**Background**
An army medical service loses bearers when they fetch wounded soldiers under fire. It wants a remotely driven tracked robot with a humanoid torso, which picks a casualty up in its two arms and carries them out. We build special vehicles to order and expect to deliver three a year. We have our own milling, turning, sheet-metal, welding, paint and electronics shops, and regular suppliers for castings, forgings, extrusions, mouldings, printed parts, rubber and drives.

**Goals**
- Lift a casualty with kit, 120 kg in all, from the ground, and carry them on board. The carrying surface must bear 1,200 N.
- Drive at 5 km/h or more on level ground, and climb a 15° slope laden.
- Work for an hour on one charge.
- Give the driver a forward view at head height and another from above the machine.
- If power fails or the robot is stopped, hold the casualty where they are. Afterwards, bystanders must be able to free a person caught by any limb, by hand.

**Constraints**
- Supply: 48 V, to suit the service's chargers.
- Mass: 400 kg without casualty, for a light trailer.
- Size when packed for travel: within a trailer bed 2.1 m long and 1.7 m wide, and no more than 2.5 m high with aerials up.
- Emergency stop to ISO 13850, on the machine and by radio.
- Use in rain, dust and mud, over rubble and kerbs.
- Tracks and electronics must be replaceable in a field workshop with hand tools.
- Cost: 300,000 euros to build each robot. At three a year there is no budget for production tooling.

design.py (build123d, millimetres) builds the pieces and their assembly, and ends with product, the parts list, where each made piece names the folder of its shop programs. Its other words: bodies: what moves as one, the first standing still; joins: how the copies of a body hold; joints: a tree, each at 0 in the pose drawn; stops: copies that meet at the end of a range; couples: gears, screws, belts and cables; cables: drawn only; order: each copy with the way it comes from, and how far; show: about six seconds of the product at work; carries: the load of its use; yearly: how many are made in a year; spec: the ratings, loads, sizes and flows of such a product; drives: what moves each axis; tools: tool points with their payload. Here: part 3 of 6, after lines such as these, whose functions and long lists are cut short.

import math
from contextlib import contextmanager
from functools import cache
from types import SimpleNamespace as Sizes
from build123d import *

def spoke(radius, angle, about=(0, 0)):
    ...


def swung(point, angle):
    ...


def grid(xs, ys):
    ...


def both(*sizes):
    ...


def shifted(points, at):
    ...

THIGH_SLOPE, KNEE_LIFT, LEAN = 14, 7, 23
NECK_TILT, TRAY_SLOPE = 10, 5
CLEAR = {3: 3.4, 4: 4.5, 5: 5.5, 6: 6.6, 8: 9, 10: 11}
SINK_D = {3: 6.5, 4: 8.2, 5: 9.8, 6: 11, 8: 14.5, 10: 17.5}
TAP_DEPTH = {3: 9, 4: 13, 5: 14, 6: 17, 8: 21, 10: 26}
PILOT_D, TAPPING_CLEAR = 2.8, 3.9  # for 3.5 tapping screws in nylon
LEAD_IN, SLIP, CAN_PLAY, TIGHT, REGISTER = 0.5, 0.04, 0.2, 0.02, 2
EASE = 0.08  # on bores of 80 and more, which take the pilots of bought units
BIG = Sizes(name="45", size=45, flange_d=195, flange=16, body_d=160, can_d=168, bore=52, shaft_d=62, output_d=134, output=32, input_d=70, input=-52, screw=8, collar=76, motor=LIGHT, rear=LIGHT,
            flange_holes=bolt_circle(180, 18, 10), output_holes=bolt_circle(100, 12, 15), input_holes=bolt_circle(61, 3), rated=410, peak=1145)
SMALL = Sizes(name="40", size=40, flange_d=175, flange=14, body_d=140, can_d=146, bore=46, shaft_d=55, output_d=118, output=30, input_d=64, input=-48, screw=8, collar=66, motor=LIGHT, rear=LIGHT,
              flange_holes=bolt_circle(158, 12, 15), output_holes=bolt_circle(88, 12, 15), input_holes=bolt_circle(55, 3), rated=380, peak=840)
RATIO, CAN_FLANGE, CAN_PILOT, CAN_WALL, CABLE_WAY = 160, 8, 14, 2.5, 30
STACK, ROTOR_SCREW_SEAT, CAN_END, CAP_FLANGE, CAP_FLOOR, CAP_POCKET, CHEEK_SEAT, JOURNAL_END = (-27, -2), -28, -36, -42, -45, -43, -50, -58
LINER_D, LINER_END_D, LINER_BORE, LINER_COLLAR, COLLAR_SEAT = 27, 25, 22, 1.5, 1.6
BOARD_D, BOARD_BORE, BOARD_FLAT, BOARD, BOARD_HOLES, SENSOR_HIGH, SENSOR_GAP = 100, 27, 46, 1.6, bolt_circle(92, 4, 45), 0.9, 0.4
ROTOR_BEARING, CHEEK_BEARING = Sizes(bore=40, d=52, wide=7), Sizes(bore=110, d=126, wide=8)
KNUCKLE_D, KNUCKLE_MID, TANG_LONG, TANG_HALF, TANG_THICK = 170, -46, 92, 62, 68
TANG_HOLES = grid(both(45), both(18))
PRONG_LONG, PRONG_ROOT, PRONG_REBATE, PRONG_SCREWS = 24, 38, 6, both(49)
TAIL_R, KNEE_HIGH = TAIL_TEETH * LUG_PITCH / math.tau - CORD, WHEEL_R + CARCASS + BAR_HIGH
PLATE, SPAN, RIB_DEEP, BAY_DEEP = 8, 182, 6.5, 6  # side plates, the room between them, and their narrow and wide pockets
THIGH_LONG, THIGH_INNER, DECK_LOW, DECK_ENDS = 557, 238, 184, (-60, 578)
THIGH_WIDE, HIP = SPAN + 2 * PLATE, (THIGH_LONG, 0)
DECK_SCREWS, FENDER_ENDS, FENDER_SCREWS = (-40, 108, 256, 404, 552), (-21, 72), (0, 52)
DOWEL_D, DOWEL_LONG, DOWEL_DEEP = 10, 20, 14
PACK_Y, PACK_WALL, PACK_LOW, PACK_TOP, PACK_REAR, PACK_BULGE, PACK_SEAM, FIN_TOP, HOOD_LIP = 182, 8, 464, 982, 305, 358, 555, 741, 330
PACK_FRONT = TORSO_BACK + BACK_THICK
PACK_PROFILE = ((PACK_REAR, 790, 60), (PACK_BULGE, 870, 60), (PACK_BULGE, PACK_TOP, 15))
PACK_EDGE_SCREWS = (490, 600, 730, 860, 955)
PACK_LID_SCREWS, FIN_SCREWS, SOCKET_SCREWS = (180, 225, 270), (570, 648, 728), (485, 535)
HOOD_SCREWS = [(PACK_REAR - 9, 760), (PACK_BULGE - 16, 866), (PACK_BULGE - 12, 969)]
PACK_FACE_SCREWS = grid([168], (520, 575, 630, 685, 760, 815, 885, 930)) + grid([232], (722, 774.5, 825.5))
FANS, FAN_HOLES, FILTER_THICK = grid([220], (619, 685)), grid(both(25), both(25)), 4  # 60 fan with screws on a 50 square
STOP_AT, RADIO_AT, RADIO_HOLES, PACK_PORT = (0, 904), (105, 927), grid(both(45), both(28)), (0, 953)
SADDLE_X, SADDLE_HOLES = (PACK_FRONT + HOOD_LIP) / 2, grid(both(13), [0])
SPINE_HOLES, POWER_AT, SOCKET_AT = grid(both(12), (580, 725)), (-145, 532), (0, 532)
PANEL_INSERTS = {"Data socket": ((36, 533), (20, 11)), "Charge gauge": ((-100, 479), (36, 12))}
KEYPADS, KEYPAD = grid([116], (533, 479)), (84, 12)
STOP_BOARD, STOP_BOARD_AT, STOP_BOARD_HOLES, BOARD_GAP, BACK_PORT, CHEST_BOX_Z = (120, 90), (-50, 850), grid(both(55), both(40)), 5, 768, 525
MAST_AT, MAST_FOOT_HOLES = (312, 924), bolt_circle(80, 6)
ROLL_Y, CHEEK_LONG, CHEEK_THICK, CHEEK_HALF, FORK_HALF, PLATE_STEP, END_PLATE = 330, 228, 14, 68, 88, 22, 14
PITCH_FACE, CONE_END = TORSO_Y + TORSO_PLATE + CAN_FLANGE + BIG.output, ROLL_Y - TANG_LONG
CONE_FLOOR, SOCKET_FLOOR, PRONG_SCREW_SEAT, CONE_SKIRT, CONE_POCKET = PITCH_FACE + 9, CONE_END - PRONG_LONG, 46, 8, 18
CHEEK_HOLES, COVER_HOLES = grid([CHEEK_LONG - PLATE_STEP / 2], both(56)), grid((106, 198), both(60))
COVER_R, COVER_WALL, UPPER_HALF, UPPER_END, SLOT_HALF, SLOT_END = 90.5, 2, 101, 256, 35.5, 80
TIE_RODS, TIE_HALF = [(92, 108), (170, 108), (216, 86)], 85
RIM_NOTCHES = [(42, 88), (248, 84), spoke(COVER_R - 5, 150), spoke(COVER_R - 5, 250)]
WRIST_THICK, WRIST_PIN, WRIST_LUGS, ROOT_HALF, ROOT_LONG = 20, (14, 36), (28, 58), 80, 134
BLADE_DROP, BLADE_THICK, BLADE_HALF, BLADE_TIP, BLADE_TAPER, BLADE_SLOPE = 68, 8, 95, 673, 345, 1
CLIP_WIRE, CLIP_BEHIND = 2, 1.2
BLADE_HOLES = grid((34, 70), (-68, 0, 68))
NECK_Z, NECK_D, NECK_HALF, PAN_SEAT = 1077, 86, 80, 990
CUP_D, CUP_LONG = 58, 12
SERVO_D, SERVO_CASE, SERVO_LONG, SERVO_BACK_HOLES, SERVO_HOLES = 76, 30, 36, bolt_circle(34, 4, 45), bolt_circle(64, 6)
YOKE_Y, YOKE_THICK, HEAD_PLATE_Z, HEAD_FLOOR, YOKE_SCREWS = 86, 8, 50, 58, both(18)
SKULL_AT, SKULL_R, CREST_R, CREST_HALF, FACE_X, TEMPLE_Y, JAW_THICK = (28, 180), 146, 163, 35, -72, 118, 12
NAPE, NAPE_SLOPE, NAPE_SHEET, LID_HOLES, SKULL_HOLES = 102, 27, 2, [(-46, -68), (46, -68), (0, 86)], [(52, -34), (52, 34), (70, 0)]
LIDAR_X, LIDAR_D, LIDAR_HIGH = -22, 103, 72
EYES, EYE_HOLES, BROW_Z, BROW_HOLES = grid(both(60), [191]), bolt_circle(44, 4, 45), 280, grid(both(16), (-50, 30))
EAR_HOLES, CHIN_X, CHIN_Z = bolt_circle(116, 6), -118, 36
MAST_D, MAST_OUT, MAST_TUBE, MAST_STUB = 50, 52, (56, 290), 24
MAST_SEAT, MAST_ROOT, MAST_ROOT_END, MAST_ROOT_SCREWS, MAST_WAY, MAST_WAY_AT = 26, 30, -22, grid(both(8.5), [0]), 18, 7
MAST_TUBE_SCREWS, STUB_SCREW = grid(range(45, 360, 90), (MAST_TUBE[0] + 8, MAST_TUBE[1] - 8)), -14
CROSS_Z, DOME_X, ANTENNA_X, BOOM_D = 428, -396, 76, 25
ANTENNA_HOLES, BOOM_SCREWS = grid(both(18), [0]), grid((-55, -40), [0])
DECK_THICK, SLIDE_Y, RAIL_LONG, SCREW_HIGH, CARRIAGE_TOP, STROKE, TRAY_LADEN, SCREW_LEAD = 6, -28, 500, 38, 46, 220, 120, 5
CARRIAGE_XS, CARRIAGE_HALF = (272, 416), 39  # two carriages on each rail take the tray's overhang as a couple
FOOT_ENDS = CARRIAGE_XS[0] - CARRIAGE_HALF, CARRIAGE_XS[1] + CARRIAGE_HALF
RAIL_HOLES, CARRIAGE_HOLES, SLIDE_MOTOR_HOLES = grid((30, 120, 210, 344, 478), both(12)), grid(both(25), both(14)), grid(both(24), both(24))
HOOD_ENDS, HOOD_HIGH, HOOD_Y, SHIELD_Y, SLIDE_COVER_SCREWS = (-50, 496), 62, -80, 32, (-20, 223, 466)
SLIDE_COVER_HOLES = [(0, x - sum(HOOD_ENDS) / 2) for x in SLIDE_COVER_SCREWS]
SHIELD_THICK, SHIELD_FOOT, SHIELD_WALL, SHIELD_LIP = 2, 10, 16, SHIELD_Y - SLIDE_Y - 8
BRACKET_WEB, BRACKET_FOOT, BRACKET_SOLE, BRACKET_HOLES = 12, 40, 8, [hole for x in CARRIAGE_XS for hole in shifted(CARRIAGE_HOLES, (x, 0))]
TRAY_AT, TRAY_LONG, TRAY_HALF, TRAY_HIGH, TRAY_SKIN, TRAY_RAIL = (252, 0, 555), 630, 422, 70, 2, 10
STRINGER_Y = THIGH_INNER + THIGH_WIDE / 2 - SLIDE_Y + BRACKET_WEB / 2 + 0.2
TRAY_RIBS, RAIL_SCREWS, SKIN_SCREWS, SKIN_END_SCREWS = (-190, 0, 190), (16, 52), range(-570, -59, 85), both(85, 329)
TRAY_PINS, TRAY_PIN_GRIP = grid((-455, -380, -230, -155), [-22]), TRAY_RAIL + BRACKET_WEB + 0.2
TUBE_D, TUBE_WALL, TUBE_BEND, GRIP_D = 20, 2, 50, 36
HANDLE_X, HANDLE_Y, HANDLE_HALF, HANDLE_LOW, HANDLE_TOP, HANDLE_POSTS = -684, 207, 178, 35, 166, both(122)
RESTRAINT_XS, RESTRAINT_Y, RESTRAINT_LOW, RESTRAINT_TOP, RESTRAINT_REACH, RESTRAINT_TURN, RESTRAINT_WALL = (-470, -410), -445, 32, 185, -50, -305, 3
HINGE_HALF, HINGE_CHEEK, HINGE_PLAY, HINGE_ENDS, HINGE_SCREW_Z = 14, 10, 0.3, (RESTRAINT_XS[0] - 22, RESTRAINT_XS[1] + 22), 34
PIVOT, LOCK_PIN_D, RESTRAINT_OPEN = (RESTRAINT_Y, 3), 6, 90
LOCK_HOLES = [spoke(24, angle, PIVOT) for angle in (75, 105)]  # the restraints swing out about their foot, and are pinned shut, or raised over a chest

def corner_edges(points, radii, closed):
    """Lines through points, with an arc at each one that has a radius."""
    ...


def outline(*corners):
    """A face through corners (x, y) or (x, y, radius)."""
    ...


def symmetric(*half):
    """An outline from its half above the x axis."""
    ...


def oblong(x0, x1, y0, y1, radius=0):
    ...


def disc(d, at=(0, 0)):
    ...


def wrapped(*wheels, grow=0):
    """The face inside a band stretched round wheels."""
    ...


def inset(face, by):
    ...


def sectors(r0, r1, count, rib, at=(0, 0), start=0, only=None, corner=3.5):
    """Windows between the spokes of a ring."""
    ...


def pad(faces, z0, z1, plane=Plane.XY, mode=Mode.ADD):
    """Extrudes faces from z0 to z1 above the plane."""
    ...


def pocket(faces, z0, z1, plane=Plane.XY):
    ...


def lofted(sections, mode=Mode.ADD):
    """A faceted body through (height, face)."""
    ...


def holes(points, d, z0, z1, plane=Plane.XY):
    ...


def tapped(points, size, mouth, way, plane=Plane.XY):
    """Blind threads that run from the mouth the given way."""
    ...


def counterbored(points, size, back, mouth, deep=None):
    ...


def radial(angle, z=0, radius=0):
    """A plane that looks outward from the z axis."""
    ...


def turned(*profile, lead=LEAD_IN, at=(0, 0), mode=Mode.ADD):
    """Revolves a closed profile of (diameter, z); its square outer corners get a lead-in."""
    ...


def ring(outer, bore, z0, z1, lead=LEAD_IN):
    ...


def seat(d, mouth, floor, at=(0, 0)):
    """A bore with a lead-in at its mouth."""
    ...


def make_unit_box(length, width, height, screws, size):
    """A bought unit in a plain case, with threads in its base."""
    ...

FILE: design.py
# ---------------------------------------------------------------- backpack

def make_pack_side(mast):
    with BuildPart() as side:
        pad(outline((PACK_FRONT, PACK_LOW), (PACK_REAR, PACK_LOW), *PACK_PROFILE, (PACK_FRONT, PACK_TOP)), 0, PACK_WALL)
        cells = [oblong(x, x + 56, z, z + 46, 3.5) for x, z in grid((174, 234), (726, 777, 828))] + [oblong(174, 230, z, z + 42, 3.5) for z in (879, 926)]
        cells += [oblong(258, 290, z, z + 50, 3.5) for z in (561, 616, 671)] + [oblong(x, x + 26, 480, 549, 3.5) for x in (174, 204, 234, 264)] + [oblong(174, 252, 561, 582, 3.5)]
        pocket(cells + ([] if mast else [oblong(234, 336, 890, 960, 3.5)]), PACK_WALL - BAY_DEEP, PACK_WALL)
        pocket(oblong(PACK_FRONT - 10, PACK_REAR + 10, PACK_SEAM - 2.25, PACK_SEAM + 2.25), PACK_WALL - 1.5, PACK_WALL)  # seam above the lower unit
        pocket([window for fan in FANS for window in sectors(7, 16, 4, 2.5, fan, 45, corner=2.2) + sectors(18.5, 28, 6, 2.5, fan, corner=2.2)], 0, PACK_WALL)
        holes([hole for fan in FANS for hole in shifted(FAN_HOLES, fan)] + pack_side_screws(), CLEAR[4], 0, PACK_WALL)
        holes(HOOD_SCREWS, TAPPING_CLEAR, 0, PACK_WALL)
        holes(PACK_FACE_SCREWS, 3, 0, PACK_WALL)
        tapped(grid(PACK_EDGE_SCREWS, [PACK_WALL / 2]), 4, PACK_FRONT, 1, Plane.YZ)
        if mast:
            holes(shifted(MAST_FOOT_HOLES, MAST_AT), 4, 0, PACK_WALL)
            holes([MAST_AT], CABLE_WAY, 0, PACK_WALL)
    return side.part


def pack_side_screws():
    inside = PACK_WALL / 2
    return grid(PACK_LID_SCREWS, (PACK_LOW + inside, PACK_TOP - inside)) + grid([PACK_REAR - inside], FIN_SCREWS + SOCKET_SCREWS)


def pack_edge_threads(spots):
    for sign in (-1, 1):
        tapped(grid(spots, [PACK_WALL / 2]), 4, sign * PACK_Y, -sign, Plane.YZ)


def make_pack_lid(end):
    """The top or floor; x runs across the pack and y rearward."""
    half = (end - PACK_FRONT) / 2
    with BuildPart() as lid:
        pad(oblong(-PACK_Y, PACK_Y, PACK_FRONT, end), 0, PACK_WALL)
        pocket([oblong(x - 30, x + 30, y + 4, y + half - 4, 5.5) for x, y in grid(range(-130, 131, 65), (PACK_FRONT, PACK_FRONT + half))], PACK_WALL - BAY_DEEP, PACK_WALL)
        if end == HOOD_LIP:
            holes(shifted(SADDLE_HOLES, (0, SADDLE_X)), 3, 0, PACK_WALL)
        pack_edge_threads(PACK_LID_SCREWS)
    return lid.part


def make_cable_saddle():
    with BuildPart() as saddle:
        pad([oblong(-17, 17, 0, 1.5), oblong(-8.5, 8.5, 0, 9.5)], -4, 4, Plane.XZ)
        pocket(oblong(-7, 7, 0, 8), -4, 4, Plane.XZ)
        holes(SADDLE_HOLES, CLEAR[3], 0, 1.5)
    return saddle.part


def make_fin_panel():
    with BuildPart() as panel:
        pad(oblong(-PACK_Y, PACK_Y, PACK_SEAM + 1, FIN_TOP), 0, PACK_WALL)
        pocket([oblong(x - 44, x + 44, z, z + 7.5, 3.5) for x in both(72) for z in range(564, 730, 11)], PACK_WALL - RIB_DEEP, PACK_WALL)
        pocket([oblong(x - 20, x + 20, z, z + 53, 3.5) for x in both(143) for z in (564, 622, 680)], PACK_WALL - BAY_DEEP, PACK_WALL)
        holes(SPINE_HOLES, 4, 0, PACK_WALL)
        pack_edge_threads(FIN_SCREWS)
    return panel.part


def make_pack_spine():
    """The T-shaped guard on the back."""
    with BuildPart() as spine:
        half = ((24, 565, 4), (24, 680, 6), (36, 686, 3), (36, 714, 3), (22, 720, 6), (22, 770, 8), (50, 782, 8), (50, 838, 6))
        pad(outline(*half, *[(-x, z, r) for x, z, r in reversed(half)]), 0, 40)
        pocket(oblong(-60, 60, FIN_TOP, 850), 0, 33)
        pocket([oblong(-28, 28, 691, 709, 3.5), oblong(-16, 16, 625, 675, 3.5), oblong(-8, 8, 592, 618, 3.5)], 28, 40)
        pad([oblong(-10, 10, 634, 666, 3), oblong(-20, 20, 697, 703, 2), disc(10, (0, 605))], 28, 38)  # latch, its bar and a stud
        pocket(oblong(-20, 20, 590, 712, 4), 0, 25)
        counterbored(SPINE_HOLES, 4, 0, 40, 9)
    return spine.part


def make_socket_panel():
    with BuildPart() as panel:
        pad(oblong(-PACK_Y, PACK_Y, PACK_LOW, PACK_SEAM - 1), 0, 22)
        pocket([oblong(x - 26, x + 26, 493, 514, 3.5) for x in range(-145, 146, 58)] + [oblong(x - 55, x + 55, 470, 488, 3.5) for x in (-116, 0, 116)] + [oblong(x - 55, x + 55, 519, 548, 3.5) for x in (-116, 0, 116)], 16, 22)
        pocket([oblong(15, 165, 472, 549, 5.5), oblong(-129, -15, 472, 549, 5.5), oblong(-165, -110, 472, 516, 5.5)], 0, 14)
        holes([POWER_AT, SOCKET_AT], 16, 0, 16)
        pocket([oblong(x - wide / 2, x + wide / 2, z - high / 2, z + high / 2, 2.5) for (x, z), (wide, high) in (*PANEL_INSERTS.values(), *grid(KEYPADS, [KEYPAD]))], 0, 16)
        pack_edge_threads(SOCKET_SCREWS)
    return panel.part


def make_panel_part(head, high):
    """A power button or service socket with an M16 x 1 barrel."""
    with BuildPart() as part:
        turned((0, -30), (13, -30), (13, -16), (16, -16), (16, 0), (21, 0), (21, 3), (head, 3), (head, high), (0, high))
    return part.part


def make_pack_hood():
    def profile(wall):
        (_, low, radius), (_, high, _), (_, _, corner) = PACK_PROFILE
        return outline((PACK_REAR - 30, FIN_TOP + 0.5), (PACK_REAR - wall, FIN_TOP + 0.5), (PACK_REAR - wall, low + 0.3 * wall, radius + wall), (PACK_BULGE - wall, high + 0.3 * wall, radius - wall),
                       (PACK_BULGE - wall, PACK_TOP - wall, max(corner - wall, 2)), (HOOD_LIP + 0.5, PACK_TOP - wall), (HOOD_LIP + 0.5, 940), (PACK_REAR - 30, 940))

    half = PACK_Y - 0.1
    with BuildPart() as hood:
        pad(profile(0), -half, half, Plane.XZ)
        pocket(profile(20), -half, half, Plane.XZ)
        pocket(profile(5), 12 - half, half - 12, Plane.XZ)
        pocket([oblong(y, y + 66, 892, 962, 6) for y in (-168, -96)], PACK_BULGE - 2, PACK_BULGE, Plane.YZ)
        holes([STOP_AT], 22.3, PACK_BULGE - 10, PACK_BULGE, Plane.YZ)  # IEC 60947-5-1 panel hole
        holes([PACK_PORT, RADIO_AT], 20, PACK_BULGE - 10, PACK_BULGE, Plane.YZ)
        holes(shifted(RADIO_HOLES, RADIO_AT), CLEAR[4], PACK_BULGE - 10, PACK_BULGE, Plane.YZ)
        for sign in (-1, 1):
            holes(HOOD_SCREWS, PILOT_D, sign * half, sign * (half - 12), Plane.XZ)
    return hood.part


def make_stop_button():
    with BuildPart() as button:
        turned((0, -47), (21, -47), (21, -16), (22, -16), (22, 0), (29.5, 0), (29.5, 11), (18, 11), (18, 20), (30, 20), (30, 33), (22, 39), (0, 39))
    return button.part


def make_fan():
    with BuildPart() as fan:
        pad(oblong(-30, 30, -30, 30, 4), 0, 15)
        pocket(sectors(13, 28.5, 7, 3, corner=1), 0, 15)
        holes(FAN_HOLES, 4, 0, 15)
    return fan.part


def make_fan_filter():
    with BuildPart() as mat:
        pad(oblong(-30, 30, -30, 30, 4), 0, FILTER_THICK)
        holes([(0, 0)], 57, 1, FILTER_THICK)
        holes(FAN_HOLES, CLEAR[4], 0, FILTER_THICK)
    return mat.part


def make_panel_insert(wide, high):
    """A data socket or charge gauge, with a bezel round its window."""
    with BuildPart() as insert:
        pad(oblong(0.1 - wide / 2, wide / 2 - 0.1, 0.1 - high / 2, high / 2 - 0.1, 2.4), -12, 0)
        pad(oblong(-4 - wide / 2, wide / 2 + 4, -2 - high / 2, high / 2 + 2, 2), 0, 4)
        pocket(oblong(1 - wide / 2, wide / 2 - 1, 1 - high / 2, high / 2 - 1, 2), 2, 4)
    return insert.part


def make_release_keypad():
    insert = make_panel_insert(*KEYPAD)
    with BuildPart() as keypad:
        add(insert)
        pad([oblong(x - 5, x + 5, -3.5, 3.5, 1) for x in both(6.5, 19.5, 32.5)], 2, 3)  # the keys lie below the bezel
    return keypad.part


def make_radio_receiver():
    case = make_unit_box(132, 126, 45, RADIO_HOLES, 4)
    with BuildPart() as receiver:
        add(case)
        pocket(oblong(-70, 70, -70, 70) - oblong(-65, 65, -62, 62, 3), 32, 33.5)  # the lid's seam
        holes(grid(both(57), both(54)), 8, 41, 45)  # its screws
        pad(disc(10, (-40, 16)), 66, 78, Plane.YZ)  # aerial socket
    return receiver.part

def make_stop_board():
    with BuildPart() as board:
        with BuildSketch():
            Rectangle(*STOP_BOARD)
        extrude(amount=BOARD)
        holes(STOP_BOARD_HOLES, 3.2, 0, BOARD)
    return board.part


# ---------------------------------------------------------------- arms

def make_shoulder_cone_blank():
    low, face = PITCH_FACE - CONE_SKIRT, PITCH_FACE
    with BuildPart() as blank:
        turned((170, low), (186, low), (186, low + 6), (152, CONE_END), (60, CONE_END), (60, face + COLLAR_SEAT), (BIG.collar, face + COLLAR_SEAT), (BIG.collar, face),
               (BIG.output_d + EASE, face), (BIG.output_d + EASE, face - REGISTER), (170, face - REGISTER))
    return blank.part


def make_shoulder_cone():
    """Bolted on the pitch reducer. The walls of its socket take the arm's torques from the knuckle's prongs, and four cross screws clamp these."""
    blank, half = make_shoulder_cone_blank(), (TANG_THICK + SLIP) / 2
    with BuildPart() as cone:
        add(blank)
        pocket(oblong(-TANG_HALF - SLIP, TANG_HALF + SLIP, -half, half, 5.5), SOCKET_FLOOR, CONE_END)
        pocket(symmetric((-57, 26, 10), (-26, 26), (-26, 68, 10), (26, 68, 10), (26, 26), (57, 26, 10)), CONE_FLOOR, CONE_END)
        pocket(sectors(72, 84, 6, 8, corner=5.5), PITCH_FACE - CONE_SKIRT, PITCH_FACE + CONE_POCKET)
        holes(BIG.output_holes, CLEAR[8], PITCH_FACE, CONE_FLOOR)
        holes(BIG.output_holes[1::3], SINK_D[8], CONE_FLOOR, CONE_END)
        for angle in (90, 270):
            holes(grid(PRONG_SCREWS, [0]), CLEAR[10], half, PRONG_SCREW_SEAT, radial(angle, CONE_END - PRONG_LONG / 2))
            holes(grid(PRONG_SCREWS, [0]), SINK_D[10], PRONG_SCREW_SEAT, 93, radial(angle, CONE_END - PRONG_LONG / 2))
    return cone.part


def cheek_arm(back, face):
    """The screw holes and the window that both cheeks have."""
    counterbored(CHEEK_HOLES, 8, back, face)
    holes(COVER_HOLES, 4, back, face)
    pocket(oblong(112, 216, -46, 46, 16), back, face)


def make_output_cheek():
    face = KNUCKLE_MID + FORK_HALF
    with BuildPart() as cheek:
        pad(symmetric((-CHEEK_HALF, CHEEK_HALF, CHEEK_HALF), (CHEEK_LONG, CHEEK_HALF, 2)), face - CHEEK_THICK, face)
        seat(SMALL.output_d + EASE, face - CHEEK_THICK, SMALL.output)
        counterbored(SMALL.output_holes, 8, SMALL.output, face, 6.5)
        holes([(0, 0)], SMALL.collar, SMALL.output, face)
        pocket(oblong(70, 104, -46, 46, 12), face - CHEEK_THICK, face)
        cheek_arm(face - CHEEK_THICK, face)
    return cheek.part


def make_bearing_cheek():
    """Cranked, to run on the end cap and leave room for the cables that wind round it."""
    face, eye = KNUCKLE_MID - FORK_HALF, SMALL.input + CHEEK_SEAT - 1
    with BuildPart() as cheek:
        pad(symmetric((-CHEEK_HALF, CHEEK_HALF, CHEEK_HALF), (CHEEK_LONG, CHEEK_HALF, 2)), face, eye)
        pocket(oblong(-80, 84, -80, 80), face, eye - 11)
        pocket(oblong(98, 240, -80, 80), face + CHEEK_THICK, eye)
        seat(CHEEK_BEARING.d - TIGHT, eye, SMALL.input + JOURNAL_END)
        holes([(0, 0)], CHEEK_BEARING.d - 5, face, eye)
        cheek_arm(face + CHEEK_THICK, face)
    return cheek.part


def plate_step():
    """The four lugs that sit between the cheeks, below z = 0."""
    half = FORK_HALF - CHEEK_THICK
    pad(oblong(-half, half, -CHEEK_HALF, CHEEK_HALF, 2), -PLATE_STEP, 0)
    pocket([oblong(-80, 80, -44, 44), oblong(-46, 46, -80, 80)], -PLATE_STEP, 0)
    for sign in (-1, 1):
        holes([(y, -PLATE_STEP / 2) for _, y in CHEEK_HOLES], 8, sign * half, sign * (half - 18), Plane.YZ)


def make_twist_plate():
    with BuildPart() as plate:
        pad(oblong(-FORK_HALF, FORK_HALF, -85.5, 85.5, 18), 0, END_PLATE)
        plate_step()
        seat(SMALL.can_d, END_PLATE, -PLATE_STEP)
        holes(SMALL.flange_holes, 6, 0, END_PLATE)
        holes([(x, y) for x, y in SMALL.flange_holes if abs(abs(x) - abs(y)) < 1], 6, -3, 0)
    return plate.part


def make_forearm_plate():
    with BuildPart() as plate:
        pad(oblong(-FORK_HALF + 0.5, FORK_HALF - 0.5, -CHEEK_HALF, CHEEK_HALF, 2), 0, END_PLATE + REGISTER)
        plate_step()
        holes([(0, 0)], 126, -PLATE_STEP, 2)
        pocket([oblong(x - 9, x + 9, -38, 38, 7.5) for x in both(74)], 2, END_PLATE + REGISTER)
        seat(SMALL.output_d + EASE, END_PLATE + REGISTER, END_PLATE)
        holes(SMALL.output_holes, CLEAR[8], 2, END_PLATE)
        holes([(0, 0)], SMALL.collar, 2, END_PLATE)
    return plate.part


@cache
def make_upper_arm_cover():
    """One half, from the middle of the arm outward; +y is the outer side."""
    back = [spoke(COVER_R, angle) for angle in (95, 200, 300)]
    corners = [back[2], (100, -74), (200, -COVER_R), (UPPER_END, -COVER_R), (UPPER_END, COVER_R), (244, COVER_R + 2), (176, 121), (85, 121), (40, 93), back[0]]
    skin = Face(Wire([Edge.make_three_point_arc(*back), *[Edge.make_line(a, b) for a, b in zip(corners, corners[1:])]]))
    with BuildPart() as cover:
        pad(skin, 0.1, UPPER_HALF)
        chamfer(cover.edges().group_by(Axis.Z)[-1], 7)
        pocket(outline((20, -120), (74, -48, 60), (92, 22), (236, 62), (280, 30), (280, -120)), UPPER_HALF - 2.5, UPPER_HALF)  # stepped facets
        pocket(outline((84, -120), (108, -34), (280, -34), (280, -120)), UPPER_HALF - 5, UPPER_HALF)
        pad(disc(SMALL.flange_d + 6), UPPER_END, UPPER_END + 14.5, Plane.YZ)  # collar over the twist module's flange
        pocket(inset(skin, COVER_WALL), 0, FORK_HALF + 4)
        pocket(inset(skin, COVER_WALL + 1), 0, UPPER_HALF - 7)
        pocket(list((inset(skin, 8) - outline((16, -120), (70, -47, 60), (89, 25), (236, 66), (280, 34), (280, -120))).faces()), 0, UPPER_HALF - COVER_WALL)
        holes([(0, 0)], SMALL.flange_d + 1, UPPER_END - 4, UPPER_END + 15, Plane.YZ)
        pocket(oblong(240, 280, -100, 100), -100, 0.1)
        pad([disc(14, point) for point in COVER_HOLES], FORK_HALF, UPPER_HALF - 6)
        pad([disc(14, point) for point in COVER_HOLES if point[1] > 0], FORK_HALF, UPPER_HALF - 1)
        pad([disc(20, point) for point in TIE_RODS], TIE_HALF, UPPER_HALF - 6)
        pad([face for point in TIE_RODS for face in (disc(18, point) & inset(skin, 7)).faces()], TIE_HALF, UPPER_HALF - 1)
        pad([face for point in RIM_NOTCHES for face in (disc(16, point) & inset(skin, 7)).faces()], UPPER_HALF - 7, UPPER_HALF - 1)
        holes(RIM_NOTCHES, 11, UPPER_HALF - 5, UPPER_HALF)
        pocket(oblong(-100, SLOT_END, -130, 130), 0, SLOT_HALF)  # the knuckle's tang swings here
        pad(outline((176, 120), (176, 93), (236, 93)), 0.1, 39)
        pocket(oblong(179, 245, 96, 125), 0, 36)  # notch in the outer ridge
        counterbored(COVER_HOLES, 4, FORK_HALF, UPPER_HALF, UPPER_HALF - FORK_HALF - 3)
        holes(TIE_RODS, CLEAR[4], TIE_HALF, UPPER_HALF)
        holes(TIE_RODS, 14, TIE_HALF + 3, UPPER_HALF)
    return cover.part


def make_forearm_cover():
    end = CHEEK_LONG + END_PLATE + REGISTER + 3
    skin = symmetric((-COVER_R, COVER_R, COVER_R), (SLOT_END, COVER_R), (SLOT_END, 102), (208, 102), (end, 72))
    with BuildPart() as cover:
        pad(skin, 0.1, FORK_HALF + 3)
        chamfer(cover.edges().group_by(Axis.Z)[-1], 2)
        turned((0, FORK_HALF), (2 * COVER_R - 6, FORK_HALF), (2 * COVER_R - 6, FORK_HALF + 5), (0, FORK_HALF + 5), lead=1)  # a step over the elbow
        pocket(oblong(149, 150.5, -110, 110), FORK_HALF + 2.2, FORK_HALF + 3)  # seam
        pocket([disc(9, point) for point in grid((90, 200), both(102)) + grid([end - 1], (0, *both(60)))], FORK_HALF + 1.2, FORK_HALF + 3)  # rim notches
        pad(disc(164), end - 2, end + 4, Plane.YZ)  # collar over the twist module
        pocket(inset(skin, COVER_WALL), 0, FORK_HALF)
        holes([(0, 0)], 2 * COVER_R - 11, 0, FORK_HALF + 3.4)
        holes([(0, 0)], SMALL.body_d + 3, end - 4, end + 4, Plane.YZ)
        pocket(oblong(200, 260, -100, 100), -100, 0.1)
        pocket(oblong(-100, SLOT_END, -110, 110), 0, SLOT_HALF)
        holes(COVER_HOLES, CLEAR[4], FORK_HALF, FORK_HALF + 3)
    return cover.part


def make_tie_rod():
    with BuildPart() as rod:
        ring(10, 0, -TIE_HALF, TIE_HALF, lead=0)
        for sign in (-1, 1):
            tapped([(0, 0)], 4, sign * TIE_HALF, -sign)
    return rod.part


def make_wrist_plate():
    """x points down the forearm and z along the blade."""
    x, z = WRIST_PIN
    with BuildPart() as plate:
        pad(symmetric((-72, 85, 55), (BLADE_DROP + BLADE_THICK, 85, 20)), 0, WRIST_THICK)
        pad([oblong(x - 15, x + 15, sign * WRIST_LUGS[0], sign * WRIST_LUGS[1], 2) for sign in (-1, 1)], WRIST_THICK, z + 14)
        pocket([oblong(-40, 60, y - 18, y + 18, 10) for y in both(56)] + [oblong(-32, 32, -30, 30, 10)], 0, 13)
        counterbored(TANG_HOLES, 10, 0, WRIST_THICK)
        holes([WRIST_PIN], 12.1, -85, 85, Plane.XZ)
    return plate.part


def make_blade_root():
    """Hinged on the pull pin; its heel bears on the wrist plate."""
    x, z = WRIST_PIN
    with BuildPart() as root:
        pad(outline((x - 16, WRIST_THICK, 4), (x - 16, z + 22, 16), (BLADE_DROP - 8, z + 22, 40), (BLADE_DROP - 4, ROOT_LONG), (BLADE_DROP, ROOT_LONG), (BLADE_DROP, WRIST_THICK)), -ROOT_HALF, ROOT_HALF, Plane.XZ)
        pocket([oblong(x - 30, x + 22, sign * (WRIST_LUGS[0] - 0.2), sign * (WRIST_LUGS[1] + 0.2), 7.5) for sign in (-1, 1)], WRIST_THICK, z + 15)
        holes([WRIST_PIN], 12.1, -ROOT_HALF, ROOT_HALF, Plane.XZ)
        pocket([oblong(y - 25, y + 25, WRIST_THICK + 5, z + 18, 7.5) for y in both(34)], BLADE_DROP, x + 26, Plane.YZ)
        holes([(y, z) for z, y in BLADE_HOLES], 8, BLADE_DROP, BLADE_DROP - 16, Plane.YZ)
    return root.part


def make_blade():
    """x runs to the tip; the face that carries is on top."""
    taper = Plane((BLADE_TIP - BLADE_TAPER, 0, BLADE_THICK)).rotated((0, BLADE_SLOPE, 0))
    with BuildPart() as blade:
        pad(symmetric((WRIST_THICK + 0.5, ROOT_HALF, 3), (ROOT_LONG - 4, ROOT_HALF, 12), (ROOT_LONG + 10, BLADE_HALF, 12), (BLADE_TIP - 16, BLADE_HALF, 24), (BLADE_TIP, 35, 150)), 0, BLADE_THICK)
        pocket(oblong(0, BLADE_TAPER + 20, -100, 100), 0, 10, taper)
        pocket([oblong(BLADE_TIP - 62, BLADE_TIP - 26, y - 3.5, y + 3.5, 3.4) for y in both(42)], 0, BLADE_THICK)  # strap slots
        holes(BLADE_HOLES, CLEAR[8], 0, BLADE_THICK)
    return blade.part


def make_lock_pin(d, grip, ring_d, hangs):
    """A hitch pin with a cross hole behind the work; its pull ring stands out or hangs toward +x."""
    with BuildPart() as pin:
        turned((0, -grip - 9), (d, -grip - 9), (d, 0), (d + 8, 0), (d + 8, 20), (0, 20))
        holes([(0, -grip - CLIP_BEHIND)], CLIP_WIRE + 0.2, -d, d, Plane.YZ)
        with Locations(Location((ring_d / 2 - 4, 0, 15)) if hangs else Location((0, 0, 13 + ring_d / 2), (90, 0, 0))):
            Torus(ring_d / 2, d / 4)
    return pin.part


def make_pin_clip(d):
    """The straight leg goes through the pin; the other springs over it."""
    reach = (d + CLIP_WIRE) / 2 + 0.02
    knee = (reach * math.tan(math.radians(22.5)), reach)
    catch = spoke(0.72 * reach, -45, knee)
    points = [Vector(point) for point in ((d, 0), (-2 * d, 0), (-2 * d, reach), knee, catch, spoke(5, 35, catch))]
    with BuildPart() as clip:
        sweep(disc(CLIP_WIRE).moved(Plane.YZ.offset(d).location), Wire(corner_edges(points, [0, 2.9, 2.9, reach, 1.8, 0], False)))
    return clip.part


# ---------------------------------------------------------------- neck, head and mast

def make_neck_servo():
    with BuildPart() as case:
        turned((0, 0), (SERVO_D, 0), (SERVO_D, SERVO_CASE - 0.2), (40.1, SERVO_CASE - 0.2), (40.1, 18), (0, 18))
        tapped(SERVO_BACK_HOLES, 4, 0, 1)
    return case.part


def make_neck_servo_output():
    with BuildPart() as flange:
        turned((0, 18.1), (40, 18.1), (40, SERVO_CASE), (SERVO_D - 2, SERVO_CASE), (SERVO_D - 2, SERVO_LONG), (0, SERVO_LONG))
        holes(SERVO_HOLES, 4, SERVO_CASE, SERVO_LONG)
    return flange.part


def make_neck():
    """A foot on the pan servo, and a barrel for the tilt servo."""
    foot, wall = PAN_SEAT + SERVO_LONG - NECK_Z, YOKE_Y - SERVO_LONG
    with BuildPart() as neck:
        pad(disc(NECK_D), -NECK_HALF, NECK_HALF, Plane.XZ)
        pad(disc(NECK_D - 4), foot, -10)
        holes([(0, 0)], SERVO_D + 0.5, wall, NECK_HALF, Plane.XZ)
        holes([(0, 0)], 48, -NECK_HALF, wall - 6, Plane.XZ)
        holes([(0, 0)], CUP_D + 0.4, -NECK_HALF, CUP_LONG - NECK_HALF, Plane.XZ)
        holes(SERVO_BACK_HOLES, CLEAR[4], wall - 6, wall, Plane.XZ)
        holes([(0, 0)], 12, wall - 6, wall, Plane.XZ)
        holes([(0, 0)], 12, 0, NECK_D, Plane.YZ)  # cable entry
        counterbored(SERVO_HOLES, 4, foot, NECK_D / 2, NECK_D / 2 - foot - 7)
    return neck.part


def make_neck_cup():
    """A turned seat for the tilt bearing, bonded into the neck."""
    with BuildPart() as cup:
        b = ROTOR_BEARING
        turned((48, -CUP_LONG), (CUP_D, -CUP_LONG), (CUP_D, 0), (b.d - TIGHT, 0), (b.d - TIGHT, -b.wide), (48, -b.wide))
    return cup.part


def make_neck_pivot():
    with BuildPart() as pivot:
        bore, neck = ROTOR_BEARING.bore + 0.01, YOKE_Y - NECK_HALF
        turned((24, 0), (SERVO_D - 2, 0), (SERVO_D - 2, neck - 0.8), (44, neck - 0.8), (44, neck), (bore, neck), (bore, neck + ROTOR_BEARING.wide), (24, neck + ROTOR_BEARING.wide))
        holes(SERVO_HOLES, 4, 0, neck)
    return pivot.part


def make_head_yoke():
    """x points up to the head plate."""
    with BuildPart() as yoke:
        pad(symmetric((-42, 42, 42), (20, 42, 40), (HEAD_PLATE_Z, 28)), 0, YOKE_THICK)
        holes(SERVO_HOLES, CLEAR[4], 0, YOKE_THICK)
        holes(SERVO_HOLES, SINK_D[4], YOKE_THICK - 1, YOKE_THICK)
        holes(grid(YOKE_SCREWS, [YOKE_THICK / 2]), 4, HEAD_PLATE_Z, HEAD_PLATE_Z - 12, Plane.YZ)
    return yoke.part


def make_head_plate():
    edge = YOKE_Y + YOKE_THICK
    with BuildPart() as plate:
        pad(symmetric((-82, 40, 25), (-30, edge, 6), (30, edge, 6), (84, 30, 20)), HEAD_PLATE_Z, HEAD_FLOOR)
        holes(grid(YOKE_SCREWS, both(edge - YOKE_THICK / 2)), CLEAR[4], HEAD_PLATE_Z, HEAD_FLOOR)
        holes(SKULL_HOLES, TAPPING_CLEAR, HEAD_PLATE_Z, HEAD_FLOOR)
        holes([(LIDAR_X, 0)], CLEAR[6], HEAD_PLATE_Z, HEAD_FLOOR)
        pocket([oblong(-64, 40, y - 20, y + 20, 10) for y in both(32)] + [oblong(-26, 26, y - 12, y + 12, 10) for y in both(69)], HEAD_PLATE_Z, HEAD_FLOOR - 2.5)
    return plate.part


def nape_plane():
    x, z = spoke(NAPE, -NAPE_SLOPE, SKULL_AT)
    return Plane((x, 0, z), x_dir=(0, 1, 0), z_dir=(x - SKULL_AT[0], 0, z - SKULL_AT[1]))


def skull_body(wall):
    """A ball with a crest, flat at face, nape, temples and floor; with a wall, the room inside."""
    x, z = SKULL_AT
    flat, top = 2 * wall, z + CREST_R - wall
    with BuildPart() as body:
        with Locations(Location((x, 0, z), (90, 0, -90))):
            Sphere(SKULL_R - wall)
        pad(outline((FACE_X - 10, z), (x + CREST_R - wall, z - 1), (x + CREST_R - wall, top, CREST_R - wall), (FACE_X - 10, top)), wall - CREST_HALF, CREST_HALF - wall, Plane.XZ)
        pad(oblong(FACE_X + flat, 300, flat - TEMPLE_Y, TEMPLE_Y - flat), HEAD_FLOOR + 3 * wall, 400, mode=Mode.INTERSECT)
        pocket(oblong(-200, 200, -200, 200), -flat, 100, nape_plane())
    return body.part


def make_skull():
    outside, room = skull_body(0), skull_body(3)
    with BuildPart() as skull:
        add(outside)
        add(room, mode=Mode.SUBTRACT)
        pocket(symmetric((-90, 58), (LIDAR_X + 56, 56, 50)), HEAD_FLOOR, HEAD_FLOOR + LIDAR_HIGH + 6)  # mouth
        pocket(outline((-90, HEAD_FLOOR), (-6, HEAD_FLOOR), (-40, 104, 20), (-90, 112)), -130, 130, Plane.XZ)
        holes(EYES, 32, FACE_X, FACE_X + 40, Plane.YZ)
        pocket(oblong(-11, 11, BROW_Z - 56, BROW_Z + 26, 4), FACE_X, FACE_X + 10, Plane.YZ)
        holes([hole for eye in EYES for hole in shifted(EYE_HOLES, eye)] + shifted(BROW_HOLES, (0, BROW_Z)), PILOT_D, FACE_X, FACE_X + 10, Plane.YZ)
        holes(grid(both(78), [140]), 14, FACE_X, FACE_X + 3, Plane.YZ)  # microphone dimples
        holes([(0, 0)], 140, -10, 0, nape_plane())
        holes(LID_HOLES, PILOT_D, -12, 0, nape_plane())
        for sign in (-1, 1):
            for tilt in (25, 45):  # screw dimples
                holes([(0, 0)], 9, SKULL_R - 1.5, SKULL_R, Plane((SKULL_AT[0], 0, SKULL_AT[1])).rotated((sign * tilt, 0, 0)))
            holes([SKULL_AT], 90, sign * (TEMPLE_Y - 10), sign * TEMPLE_Y, Plane.XZ)
            holes(shifted(EAR_HOLES, SKULL_AT), PILOT_D, sign * (TEMPLE_Y - 10), sign * TEMPLE_Y, Plane.XZ)
        holes(SKULL_HOLES, PILOT_D, HEAD_FLOOR, HEAD_FLOOR + 14)
    return skull.part


def make_skull_lid():
    with BuildPart() as lid:
        half = ((62, -82, 16), (114, -10, 90), (76, 74, 90), (CREST_HALF, 97, 10), (CREST_HALF, 125))
        pad(outline(*half, *[(-x, *rest) for x, *rest in reversed(half)]), 0, NAPE_SHEET)
        holes(LID_HOLES, TAPPING_CLEAR, 0, NAPE_SHEET)
    return lid.part


def make_jaw():
    """A chin guard that hangs from a disc at each temple."""
    def plan(half, less=0):
        return symmetric((CHIN_X + less, 50 - less / 2, 60 - less), (-40, half - less, 70 - less), (150 + less, half - less))

    rows = ((10, 110), (90, TEMPLE_Y + JAW_THICK), (280, TEMPLE_Y + JAW_THICK))
    strap = outline((-130, 18), (-40, 20, 60), (14, 36, 30), (92, 140), (-22, 135), (-42, 68, 24), (-130, 56))
    with BuildPart() as jaw:
        lofted([(z, plan(half)) for z, half in rows])
        lofted([(z, plan(half, JAW_THICK - 0.1)) for z, half in rows], Mode.SUBTRACT)
        pad(list((strap + disc(164, SKULL_AT)).faces()), -140, 140, Plane.XZ, Mode.INTERSECT)
        pocket(disc(184, SKULL_AT), -TEMPLE_Y - 0.1, TEMPLE_Y + 0.1, Plane.XZ)
        holes([SKULL_AT], 90, -140, 140, Plane.XZ)
        holes(shifted(EAR_HOLES, SKULL_AT), TAPPING_CLEAR, -140, 140, Plane.XZ)
        holes([(0, CHIN_Z)], 20.2, CHIN_X, CHIN_X + 20, Plane.YZ)
        holes([(-22, 40), (4, 56), (-20, 72)], 4, -140, 140, Plane.XZ)  # three small holes in each strap
    return jaw.part


def make_ear():
    """x points up."""
    with BuildPart() as ear:
        turned((0, 0), (134, 0), (130, 5), (0, 5))
        lofted([(5, oblong(-40, 40, -44, 44, 8)), (30, oblong(-30, 30, -32, 32, 6))])
        lofted([(0, oblong(-38, 38, -42, 42, 6)), (27, oblong(-28, 28, -30, 30, 4))], Mode.SUBTRACT)
        pocket([slot for radius in (4, 11, 18) for slot in sectors(radius, radius + 4, 3, 2, corner=1)], 26, 30)  # speaker grille
        holes([swung(hole, -90) for hole in EAR_HOLES], TAPPING_CLEAR, 0, 5)
        pad(disc(17, (0, 14)), -44, -37, Plane.YZ)
        holes([(0, 14)], 12, -45, -25, Plane.YZ)  # cable entry
    return ear.part


def make_lidar():
    with BuildPart() as lidar:
        turned((0, 0), (LIDAR_D, 0), (LIDAR_D, 19), (LIDAR_D - 3, 19), (LIDAR_D - 3, 57), (LIDAR_D, 57), (LIDAR_D, LIDAR_HIGH), (0, LIDAR_HIGH), lead=2)
        holes([(0, 0)], 6, 0, 10)
    return lidar.part


def make_eye_camera():
    with BuildPart() as camera:
        turned((0, -32), (30, -32), (30, 0), (56, 0), (56, 5), (32, 5), (30, 11), (22, 11), (18, 6), (0, 7))
        holes(EYE_HOLES, TAPPING_CLEAR, 0, 5)
    return camera.part


def make_brow_camera():
    with BuildPart() as camera:
        pad(wrapped((0, -48, 23), (0, 18, 31)), 0, 5)
        pad(oblong(-10, 10, -55, 25, 4), -25, 0)
        for z, d in ((10, 30), (-36, 20)):
            turned((0, 5), (d, 5), (d, 9), (d - 6, 9), (d - 9, 6), (0, 6.5), at=(0, z))
        holes(BROW_HOLES, TAPPING_CLEAR, 0, 5)
    return camera.part


def make_chin_lamp():
    with BuildPart() as lamp:
        turned((0, -16), (20, -16), (20, 0), (34, 0), (34, 8), (22, 13), (0, 14))
    return lamp.part


def make_speaker():
    with BuildPart() as speaker:
        turned((0, -16), (24, -16), (24, -9), (50, -3), (50, 0), (45, 0), (16, -6), (0, -5), lead=0)
    return speaker.part


def make_mast_foot_blank():
    with BuildPart() as blank:
        turned((56, 0), (92, 0), (92, 10), (68, 10), (68, 72), (0, 72), (0, MAST_OUT - 8), (32, MAST_OUT - 8), (32, 26), (56, 26), lead=1)
    return blank.part


def make_mast_foot():
    """y points up the mast, which stands on a flat, in a socket that runs nearly through the foot."""
    blank, screws = make_mast_foot_blank(), shifted(MAST_ROOT_SCREWS, (0, MAST_OUT))
    with BuildPart() as foot:
        add(blank)
        holes([swung(hole, LEAN) for hole in MAST_FOOT_HOLES], CLEAR[4], 0, 10)
        pocket(oblong(-40, 40, MAST_OUT - 21, 80), -40, -MAST_SEAT, Plane.XZ)
        holes([(0, MAST_OUT)], MAST_ROOT, -MAST_SEAT, 0.5 - MAST_ROOT_END, Plane.XZ)
        holes(screws, CLEAR[6], -MAST_ROOT_END, 40, Plane.XZ)
        holes(screws, SINK_D[6], 5 - MAST_ROOT_END, 40, Plane.XZ)
    return foot.part


def mast_tube_holes(d, drop=0):
    for angle, z in MAST_TUBE_SCREWS:
        holes([(0, 0)], d, 15, MAST_D / 2, radial(angle, z - drop))


def make_mast_socket_blank():
    low = MAST_TUBE[0]
    with BuildPart() as blank:
        turned((0, MAST_ROOT_END), (MAST_ROOT - SLIP, MAST_ROOT_END), (MAST_ROOT - SLIP, MAST_SEAT), (39, MAST_SEAT), (39, 35), (56, 35), (56, low), (45.9, low), (45.9, low + 25), (36, low + 25), (36, 42), (0, 42))
    return blank.part


def make_mast_socket():
    """Two screws from beneath pull it down on the foot's flat, and keep it from swivelling."""
    blank = make_mast_socket_blank()
    with BuildPart() as socket:
        add(blank)
        holes([(0, 0)], MAST_WAY - 1, MAST_WAY_AT, 42)
        holes([(0, MAST_WAY_AT)], MAST_WAY, -MAST_ROOT, MAST_ROOT, Plane.XZ)
        tapped(MAST_ROOT_SCREWS, 6, MAST_ROOT_END, 1)
        mast_tube_holes(4)
    return socket.part


def make_mast_tube():
    low, top = MAST_TUBE
    with BuildPart() as tube:
        ring(MAST_D, MAST_D - 2 * TUBE_WALL, 0, top - low, lead=0)
        mast_tube_holes(CLEAR[4], low)
    return tube.part


def make_mast_cone_blank():
    top = MAST_TUBE[1]
    with BuildPart() as blank:
        turned((36, top - 25), (45.9, top - 25), (45.9, top), (52, top), (52, top + 18), (36, top + 58), (36, top + 62), (30, top + 72), (30, CROSS_Z - 48), (36, CROSS_Z - 40), (36, CROSS_Z - 20), (MAST_STUB - 0.1, CROSS_Z - 20),
               (MAST_STUB - 0.1, CROSS_Z - 8), (14, CROSS_Z - 8), (14, top + 16), (36, top + 16))
    return blank.part


def make_mast_cone():
    blank = make_mast_cone_blank()
    with BuildPart() as cone:
        add(blank)
        holes([(0, CROSS_Z + STUB_SCREW)], 5, -MAST_STUB, MAST_STUB, Plane.XZ)
        mast_tube_holes(4)
    return cone.part


def make_mast_block():
    """Joins mast, boom, whip and satellite antenna."""
    with BuildPart() as block:
        pad(oblong(-62, ANTENNA_X + 28, -18, 18, 4), -20, 20)
        pocket(oblong(ANTENNA_X - 47, 120, -20, 20), -12, 20)
        seat(MAST_STUB, -20, -8)
        holes([(0, STUB_SCREW)], CLEAR[5], -18, 18, Plane.XZ)
        holes([(0, 0)], 14, -8, 6)
        holes([(0, 0)], 10, 6, 20)
        holes([(0, 0)], BOOM_D, -62, -32, Plane.YZ)
        holes([(0, 0)], 11, -32, ANTENNA_X - 47, Plane.YZ)
        holes(shifted(ANTENNA_HOLES, (ANTENNA_X, 0)), CLEAR[4], -20, -12)
        for sign in (-1, 1):
            holes(BOOM_SCREWS, 4, sign * 18, 0, Plane.XZ)
    return block.part


def make_dome_housing():
    with BuildPart() as housing:
        turned((0, 20), (92, 20), (98, -14), (106, -14), (106, -20), (80, -20), (80, 17), (0, 17))
        holes([(0, 2)], BOOM_D, 0, 60, Plane.YZ)
    return housing.part


def make_dome_camera():
    with BuildPart() as camera:
        Sphere(44, arc_size1=-90, arc_size2=0, align=(Align.CENTER, Align.CENTER, Align.MAX))
        pad(disc(79.9), 0, 8)
    return camera.part


def make_satellite_antenna():
    with BuildPart() as antenna:
        turned((0, 0), (90, 0), (90, 36), (92, 36), (92, 48), (80, 54), (0, 54))
        tapped(ANTENNA_HOLES, 4, 0, 1)
    return antenna.part


def make_whip():
    with BuildPart() as whip:
        turned((0, -12), (10, -12), (10, 0), (22, 0), (22, 30), (17, 36), (15, 480), (0, 480))
    return whip.part


# ---------------------------------------------------------------- tray and its slides

@cache
def make_left_deck():
    half = THIGH_WIDE / 2
    with BuildPart() as deck:
        pad(oblong(*DECK_ENDS, -half, half, 3), 0, DECK_THICK)
        bays = [oblong(*along, *across, 6) for along in ((-52, 12), (236, 326), (362, 456), (496, 572)) for across in ((-72, -1), (3, 22), (50, 88))]  # it is left solid under the rail's nose and at each pair of screws
        pocket(bays, 1.5, DECK_THICK)
        holes(grid(DECK_SCREWS, both(half - PLATE / 2)), CLEAR[4], 0, DECK_THICK)
        holes(shifted(RAIL_HOLES, (0, SLIDE_Y)), 5, 0, DECK_THICK)
        holes(grid(SLIDE_COVER_SCREWS, (HOOD_Y, SHIELD_Y)), 4, 0, DECK_THICK)
    return deck.part


def make_fender():
    half = THIGH_WIDE / 2
    with BuildPart() as fender:
        pad(oblong(*FENDER_ENDS, -half, half, 3), 0, DECK_THICK)
        pocket([oblong(FENDER_ENDS[0] + 5, FENDER_ENDS[1] - 5, y - 15, y + 15, 6) for y in (-70, -35, 0, 35, 70)], 2, DECK_THICK)
        holes(grid(FENDER_SCREWS, both(half - PLATE / 2)), CLEAR[4], 0, DECK_THICK)
    return fender.part


def make_slide_rail():
    with BuildPart() as rail:
        pad(oblong(0, RAIL_LONG, -30, 30), 0, 26)
        pocket(oblong(0, RAIL_LONG, -20, 20), 7, 26)
        pad(oblong(FOOT_ENDS[0] - STROKE - 12, FOOT_ENDS[0] - STROKE, -30, 30), 0, CARRIAGE_TOP - 1)  # end bearing blocks, which stop the carriages
        pad(oblong(FOOT_ENDS[1], RAIL_LONG, -30, 30), 0, CARRIAGE_TOP + 6)
        pad(oblong(RAIL_LONG, RAIL_LONG + 14, -30, 30), 0, SCREW_HIGH + 30)  # motor flange
        holes([(0, SCREW_HIGH)], 12.1, FOOT_ENDS[0] - STROKE - 10, RAIL_LONG + 14, Plane.YZ)
        holes(shifted(SLIDE_MOTOR_HOLES, (0, SCREW_HIGH)), 4, RAIL_LONG + 1, RAIL_LONG + 14, Plane.YZ)
        counterbored(RAIL_HOLES, 5, 0, CARRIAGE_TOP + 6, CARRIAGE_TOP - 1)
    return rail.part


def make_slide_carriage():
    with BuildPart() as carriage:
        pad(oblong(-CARRIAGE_HALF, CARRIAGE_HALF, -19.95, 19.95), 11, CARRIAGE_TOP)
        pad(oblong(-CARRIAGE_HALF, CARRIAGE_HALF, -30, 30), 26.05, 34)
        holes([(0, SCREW_HIGH)], 12.1, -CARRIAGE_HALF, CARRIAGE_HALF, Plane.YZ)
        holes(CARRIAGE_HOLES, 5, CARRIAGE_TOP, CARRIAGE_TOP - 12)
    return carriage.part


def make_slide_screw():
    with BuildPart() as screw:
        pad(disc(12), FOOT_ENDS[0] - STROKE - 9.9, RAIL_LONG + 12)
        holes([(0, 0)], 8, RAIL_LONG - 6, RAIL_LONG + 12)  # coupling bore
    return screw.part


def make_slide_motor():
    with BuildPart() as motor:
        pad(oblong(-30, 30, -30, 30, 3), 0, 8)
        pad(disc(56), 8, 112)
        pad(oblong(-30, 30, -30, 30, 3), 112, 190)  # brake and encoder
        pad(disc(16), 190, 222)  # plug
        counterbored(SLIDE_MOTOR_HOLES, 4, 0, 190, 182)
        holes([(0, 0)], 8.1, 0, 60)
    return motor.part


def make_slide_motor_shaft():
    with BuildPart() as shaft:
        pad(disc(8), -19, 59.9)
    return shaft.part


def make_slide_hood():
    """The ribbed outer half of the slide's cover; x points outward from its screws."""
    half, edge, lip = (HOOD_ENDS[1] - HOOD_ENDS[0]) / 2, THIGH_WIDE / 2 + HOOD_Y, HOOD_Y - SLIDE_Y + BRACKET_WEB / 2 + 2
    with BuildPart() as hood:
        pad(outline((-8, 0), (7, 0), (7, 6), (edge, 6), (edge, 36), (edge - 26, HOOD_HIGH), (lip, HOOD_HIGH), (lip, HOOD_HIGH - 2), (-14, HOOD_HIGH - 2), (-8, 50)), -half, half, Plane.XZ)
        groove = outline((edge + 1, 20), (edge - 4, 20), (edge - 4, 34), (edge - 28, HOOD_HIGH - 4), (edge - 28, HOOD_HIGH + 1), (edge + 1, HOOD_HIGH + 1))
        extrude([groove.moved(Plane.XZ.offset(y - 3).location) for y in range(-260, 261, 13)], amount=6, dir=Plane.XZ.z_dir, mode=Mode.SUBTRACT)
        pocket([oblong(-9, 4, y - 112, y + 112) for y in both(122)], 2, 42)
        pocket([oblong(0, 12.5, y - 112, y + 112) for y in both(122)], 8.5, 33)
        counterbored(SLIDE_COVER_HOLES, 4, 0, HOOD_HIGH, HOOD_HIGH - 5)
    return hood.part


def make_slide_shield():
    """The inner half of the slide's cover, a Z of sheet."""
    half, wall, t = (HOOD_ENDS[1] - HOOD_ENDS[0]) / 2, SHIELD_WALL, SHIELD_THICK
    with BuildPart() as shield:
        pad(outline((-SHIELD_FOOT, 0), (wall + t, 0, 2 * t), (wall + t, HOOD_HIGH - t, t), (SHIELD_LIP, HOOD_HIGH - t), (SHIELD_LIP, HOOD_HIGH), (wall, HOOD_HIGH, 2 * t), (wall, t, t), (-SHIELD_FOOT, t)),
            -half, half, Plane.XZ)
        holes(SLIDE_COVER_HOLES, CLEAR[4], 0, t)
    return shield.part


def on_deck(point):
    """A point of the tray's side view, along and above the deck."""
    x, z = swung(point, TRAY_SLOPE)
    along, above = swung((TRAY_AT[0] + x, TRAY_AT[2] + z - KNEE_HIGH), -THIGH_SLOPE)
    return along, above - DECK_LOW - DECK_THICK


@cache
def make_left_tray_bracket():
    """x along the deck, y above it, z outward."""
    (start, end), foot, clear, web = FOOT_ENDS, CARRIAGE_TOP + BRACKET_SOLE, HOOD_HIGH + 4, BRACKET_WEB / 2
    with BuildPart() as bracket:
        pad(oblong(start, end, CARRIAGE_TOP, foot), -BRACKET_FOOT / 2, BRACKET_FOOT / 2)
        pad(outline((start, foot), (end, foot), (*on_deck((-8, -2)), 4), (*on_deck((-480, -2)), 4), (*on_deck((-480, -42)), 10), (*on_deck((-300, -62)), 60),
                    (start, clear + 14, 20)), -web, web)
        bays = ((-443, -392, -39), (-368, -242, -47), (-218, -167, -54), (-143, -40, -56))
        pocket([outline(*[(*on_deck(corner), 6) for corner in ((a, low), (b, low), (b, -9), (a, -9))]) for a, b, low in bays], -web, web - 3)
        holes([on_deck(pin) for pin in TRAY_PINS], 10.1, -web, web)
        holes(BRACKET_HOLES, CLEAR[5], -foot, -CARRIAGE_TOP, Plane.XZ)
    return bracket.part


def tray_beam(*keel):
    """A beam between the end rails: x is up, y along the tray from its middle."""
    half = TRAY_LONG / 2 - TRAY_RAIL
    pad(symmetric(*keel, (0, half), (TRAY_HIGH, half)), 0, TRAY_RAIL)
    for sign in (-1, 1):
        tapped(grid(RAIL_SCREWS, [TRAY_RAIL / 2]), 5, sign * half, -sign, Plane.XZ)


def skin_threads():
    tapped([(x + TRAY_LONG / 2, TRAY_RAIL / 2) for x in SKIN_SCREWS], 4, TRAY_HIGH, -1, Plane.YZ)


def make_tray_rib():
    with BuildPart() as rib:
        tray_beam()
        pocket([oblong(8, 53, y - 65, y + 65, 12) for y in both(70, 210)], 0, TRAY_RAIL)
        skin_threads()
    return rib.part

def make_tray_stringer():
    with BuildPart() as stringer:
        tray_beam((-40, 180, 10), (0, 205, 10))
        pocket([oblong(8, 60, y - 62, y + 62, 12) for y in both(70, 210)] + [oblong(-32, -2, a, b, 10) for a, b in ((-146, -99), (-71, 51), (79, 126))], 0, TRAY_RAIL)
        holes([(z, -x - TRAY_LONG / 2) for x, z in TRAY_PINS], 10.1, 0, TRAY_RAIL)
    return stringer.part


def make_tray_side():
    with BuildPart() as side:
        tray_beam()
        pocket([oblong(6, 54, y - half, y + half, 6) for y, half in ((-226, 60), (-125, 20), (0, 84), (125, 20), (226, 60))], 0, TRAY_RAIL - 2)
        pocket(oblong(HINGE_SCREW_Z - 7, HINGE_SCREW_Z + 7, -78, 78, 6), 0, TRAY_RAIL)
        holes(grid([HINGE_SCREW_Z], both(*[x + TRAY_LONG / 2 for x in RESTRAINT_XS])), 6, 0, TRAY_RAIL)  # the restraint fits either side
        skin_threads()
    return side.part


def end_rail_holes():
    return grid([*TRAY_RIBS, *both(STRINGER_Y + TRAY_RAIL / 2, TRAY_HALF - TRAY_RAIL / 2)], RAIL_SCREWS)


def make_tray_end():
    with BuildPart() as end:
        pad(oblong(-TRAY_HALF, TRAY_HALF, 0, TRAY_HIGH), 0, TRAY_RAIL)
        pocket([oblong(y - half, y + half, 8, TRAY_HIGH - 8, 6) for middle, half in ((41, 35), (139, 44), (258, 61), (353, 15), (396, 12)) for y in both(middle)], 0, TRAY_RAIL - 2)
        holes(end_rail_holes(), CLEAR[5], 0, TRAY_RAIL)
        tapped(grid(SKIN_END_SCREWS, [TRAY_RAIL / 2]), 4, -TRAY_HIGH, 1, Plane.XZ)
        holes([(y + post, HANDLE_LOW) for y in both(HANDLE_Y) for post in HANDLE_POSTS], CLEAR[6], 0, TRAY_RAIL)
    return end.part


def skin_holes():
    return grid(SKIN_SCREWS, [*TRAY_RIBS, *both(TRAY_HALF - TRAY_RAIL / 2)]) + grid((TRAY_RAIL / 2 - TRAY_LONG, -TRAY_RAIL / 2), SKIN_END_SCREWS)


def make_tray_skin():
    with BuildPart() as skin:
        pad(oblong(-TRAY_LONG, 0, -TRAY_HALF, TRAY_HALF, 2), 0, TRAY_SKIN)
        holes(skin_holes(), CLEAR[4], 0, TRAY_SKIN)
    return skin.part


def handle_path():
    return [(0, -HANDLE_HALF, HANDLE_TOP - 12), (0, -HANDLE_HALF, HANDLE_LOW), (0, HANDLE_HALF, HANDLE_LOW), (0, HANDLE_HALF, HANDLE_TOP - 12)]


def cross_restraint_path():
    return [(0, RESTRAINT_Y, RESTRAINT_LOW), (0, RESTRAINT_Y, RESTRAINT_TOP), (0, RESTRAINT_REACH, RESTRAINT_TOP), (0, RESTRAINT_REACH, 90)]


def side_restraint_path():
    return [(0, RESTRAINT_Y, RESTRAINT_LOW), (0, RESTRAINT_Y, RESTRAINT_TOP), (0, RESTRAINT_TURN, RESTRAINT_TOP), (225, RESTRAINT_TURN, RESTRAINT_TOP)]


def bent_stock(path, wall):
    points = [Vector(point) for point in path]
    section = Face(Wire.make_circle(TUBE_D / 2), [Wire.make_circle(TUBE_D / 2 - wall)])
    sweep(section.moved(Plane(points[0], z_dir=points[1] - points[0]).location), Wire(corner_edges(points, [0, TUBE_BEND, TUBE_BEND, 0], False)))


def make_handle():
    with BuildPart() as handle:
        bent_stock(handle_path(), TUBE_WALL)
        holes(grid(HANDLE_POSTS, [HANDLE_LOW]), CLEAR[6], -TUBE_D, TUBE_D, Plane.YZ)
    return handle.part


def make_restraint(path):
    with BuildPart() as restraint:
        bent_stock(path, RESTRAINT_WALL)
    return restraint.part


def make_handle_corner():
    """Takes the handle's leg from below and the top bar along +x."""
    with BuildPart() as corner:
        pad(oblong(-14, 32, -14, 14, 6), -32, 14)
        holes([(0, 0)], TUBE_D + 0.25, -32, -12)
        holes([(0, 0)], TUBE_D + 0.25, 12, 32, Plane.YZ)
    return corner.part


def make_handle_post():
    """Its saddle keeps the handle from rolling on its screw."""
    middle = -HANDLE_X - TRAY_LONG
    with BuildPart() as post:
        pad(oblong(-11, 11, 0, middle - 4), -8, 8, Plane.YZ)
        holes([(0, middle)], TUBE_D, -8, 8, Plane.YZ)
        tapped([(0, 0)], 6, 0, 1)
        holes([(0, 0)], 6, middle, middle - TUBE_D / 2 - TAP_DEPTH[6])
    return post.part


def make_restraint_block():
    """Both restraints are bonded into it. Its back stops it shut, and its heel open."""
    (y, z), half, top = PIVOT, HINGE_HALF, RESTRAINT_LOW + 40
    with BuildPart() as block:
        pad(outline((y - half, z - half), (y + half, z - half, half + 1), (y + half, top, 2), (y - half, top, 2)), *HINGE_ENDS, Plane.YZ)
        holes(grid(RESTRAINT_XS, [y]), TUBE_D + 0.25, RESTRAINT_LOW, top)
        holes([(sum(RESTRAINT_XS) / 2, y)], 24, 0, top)
        holes(LOCK_HOLES[:1], LOCK_PIN_D + 0.2, *HINGE_ENDS, Plane.YZ)
        for end, way in zip(HINGE_ENDS, (1, -1)):
            holes([PIVOT], DOWEL_D + 0.1, end, end + way * (DOWEL_LONG - HINGE_CHEEK), Plane.YZ)
    return block.part


def hinge_faces():
    return HINGE_ENDS[0] - HINGE_PLAY - HINGE_CHEEK, HINGE_ENDS[1] + HINGE_PLAY + HINGE_CHEEK
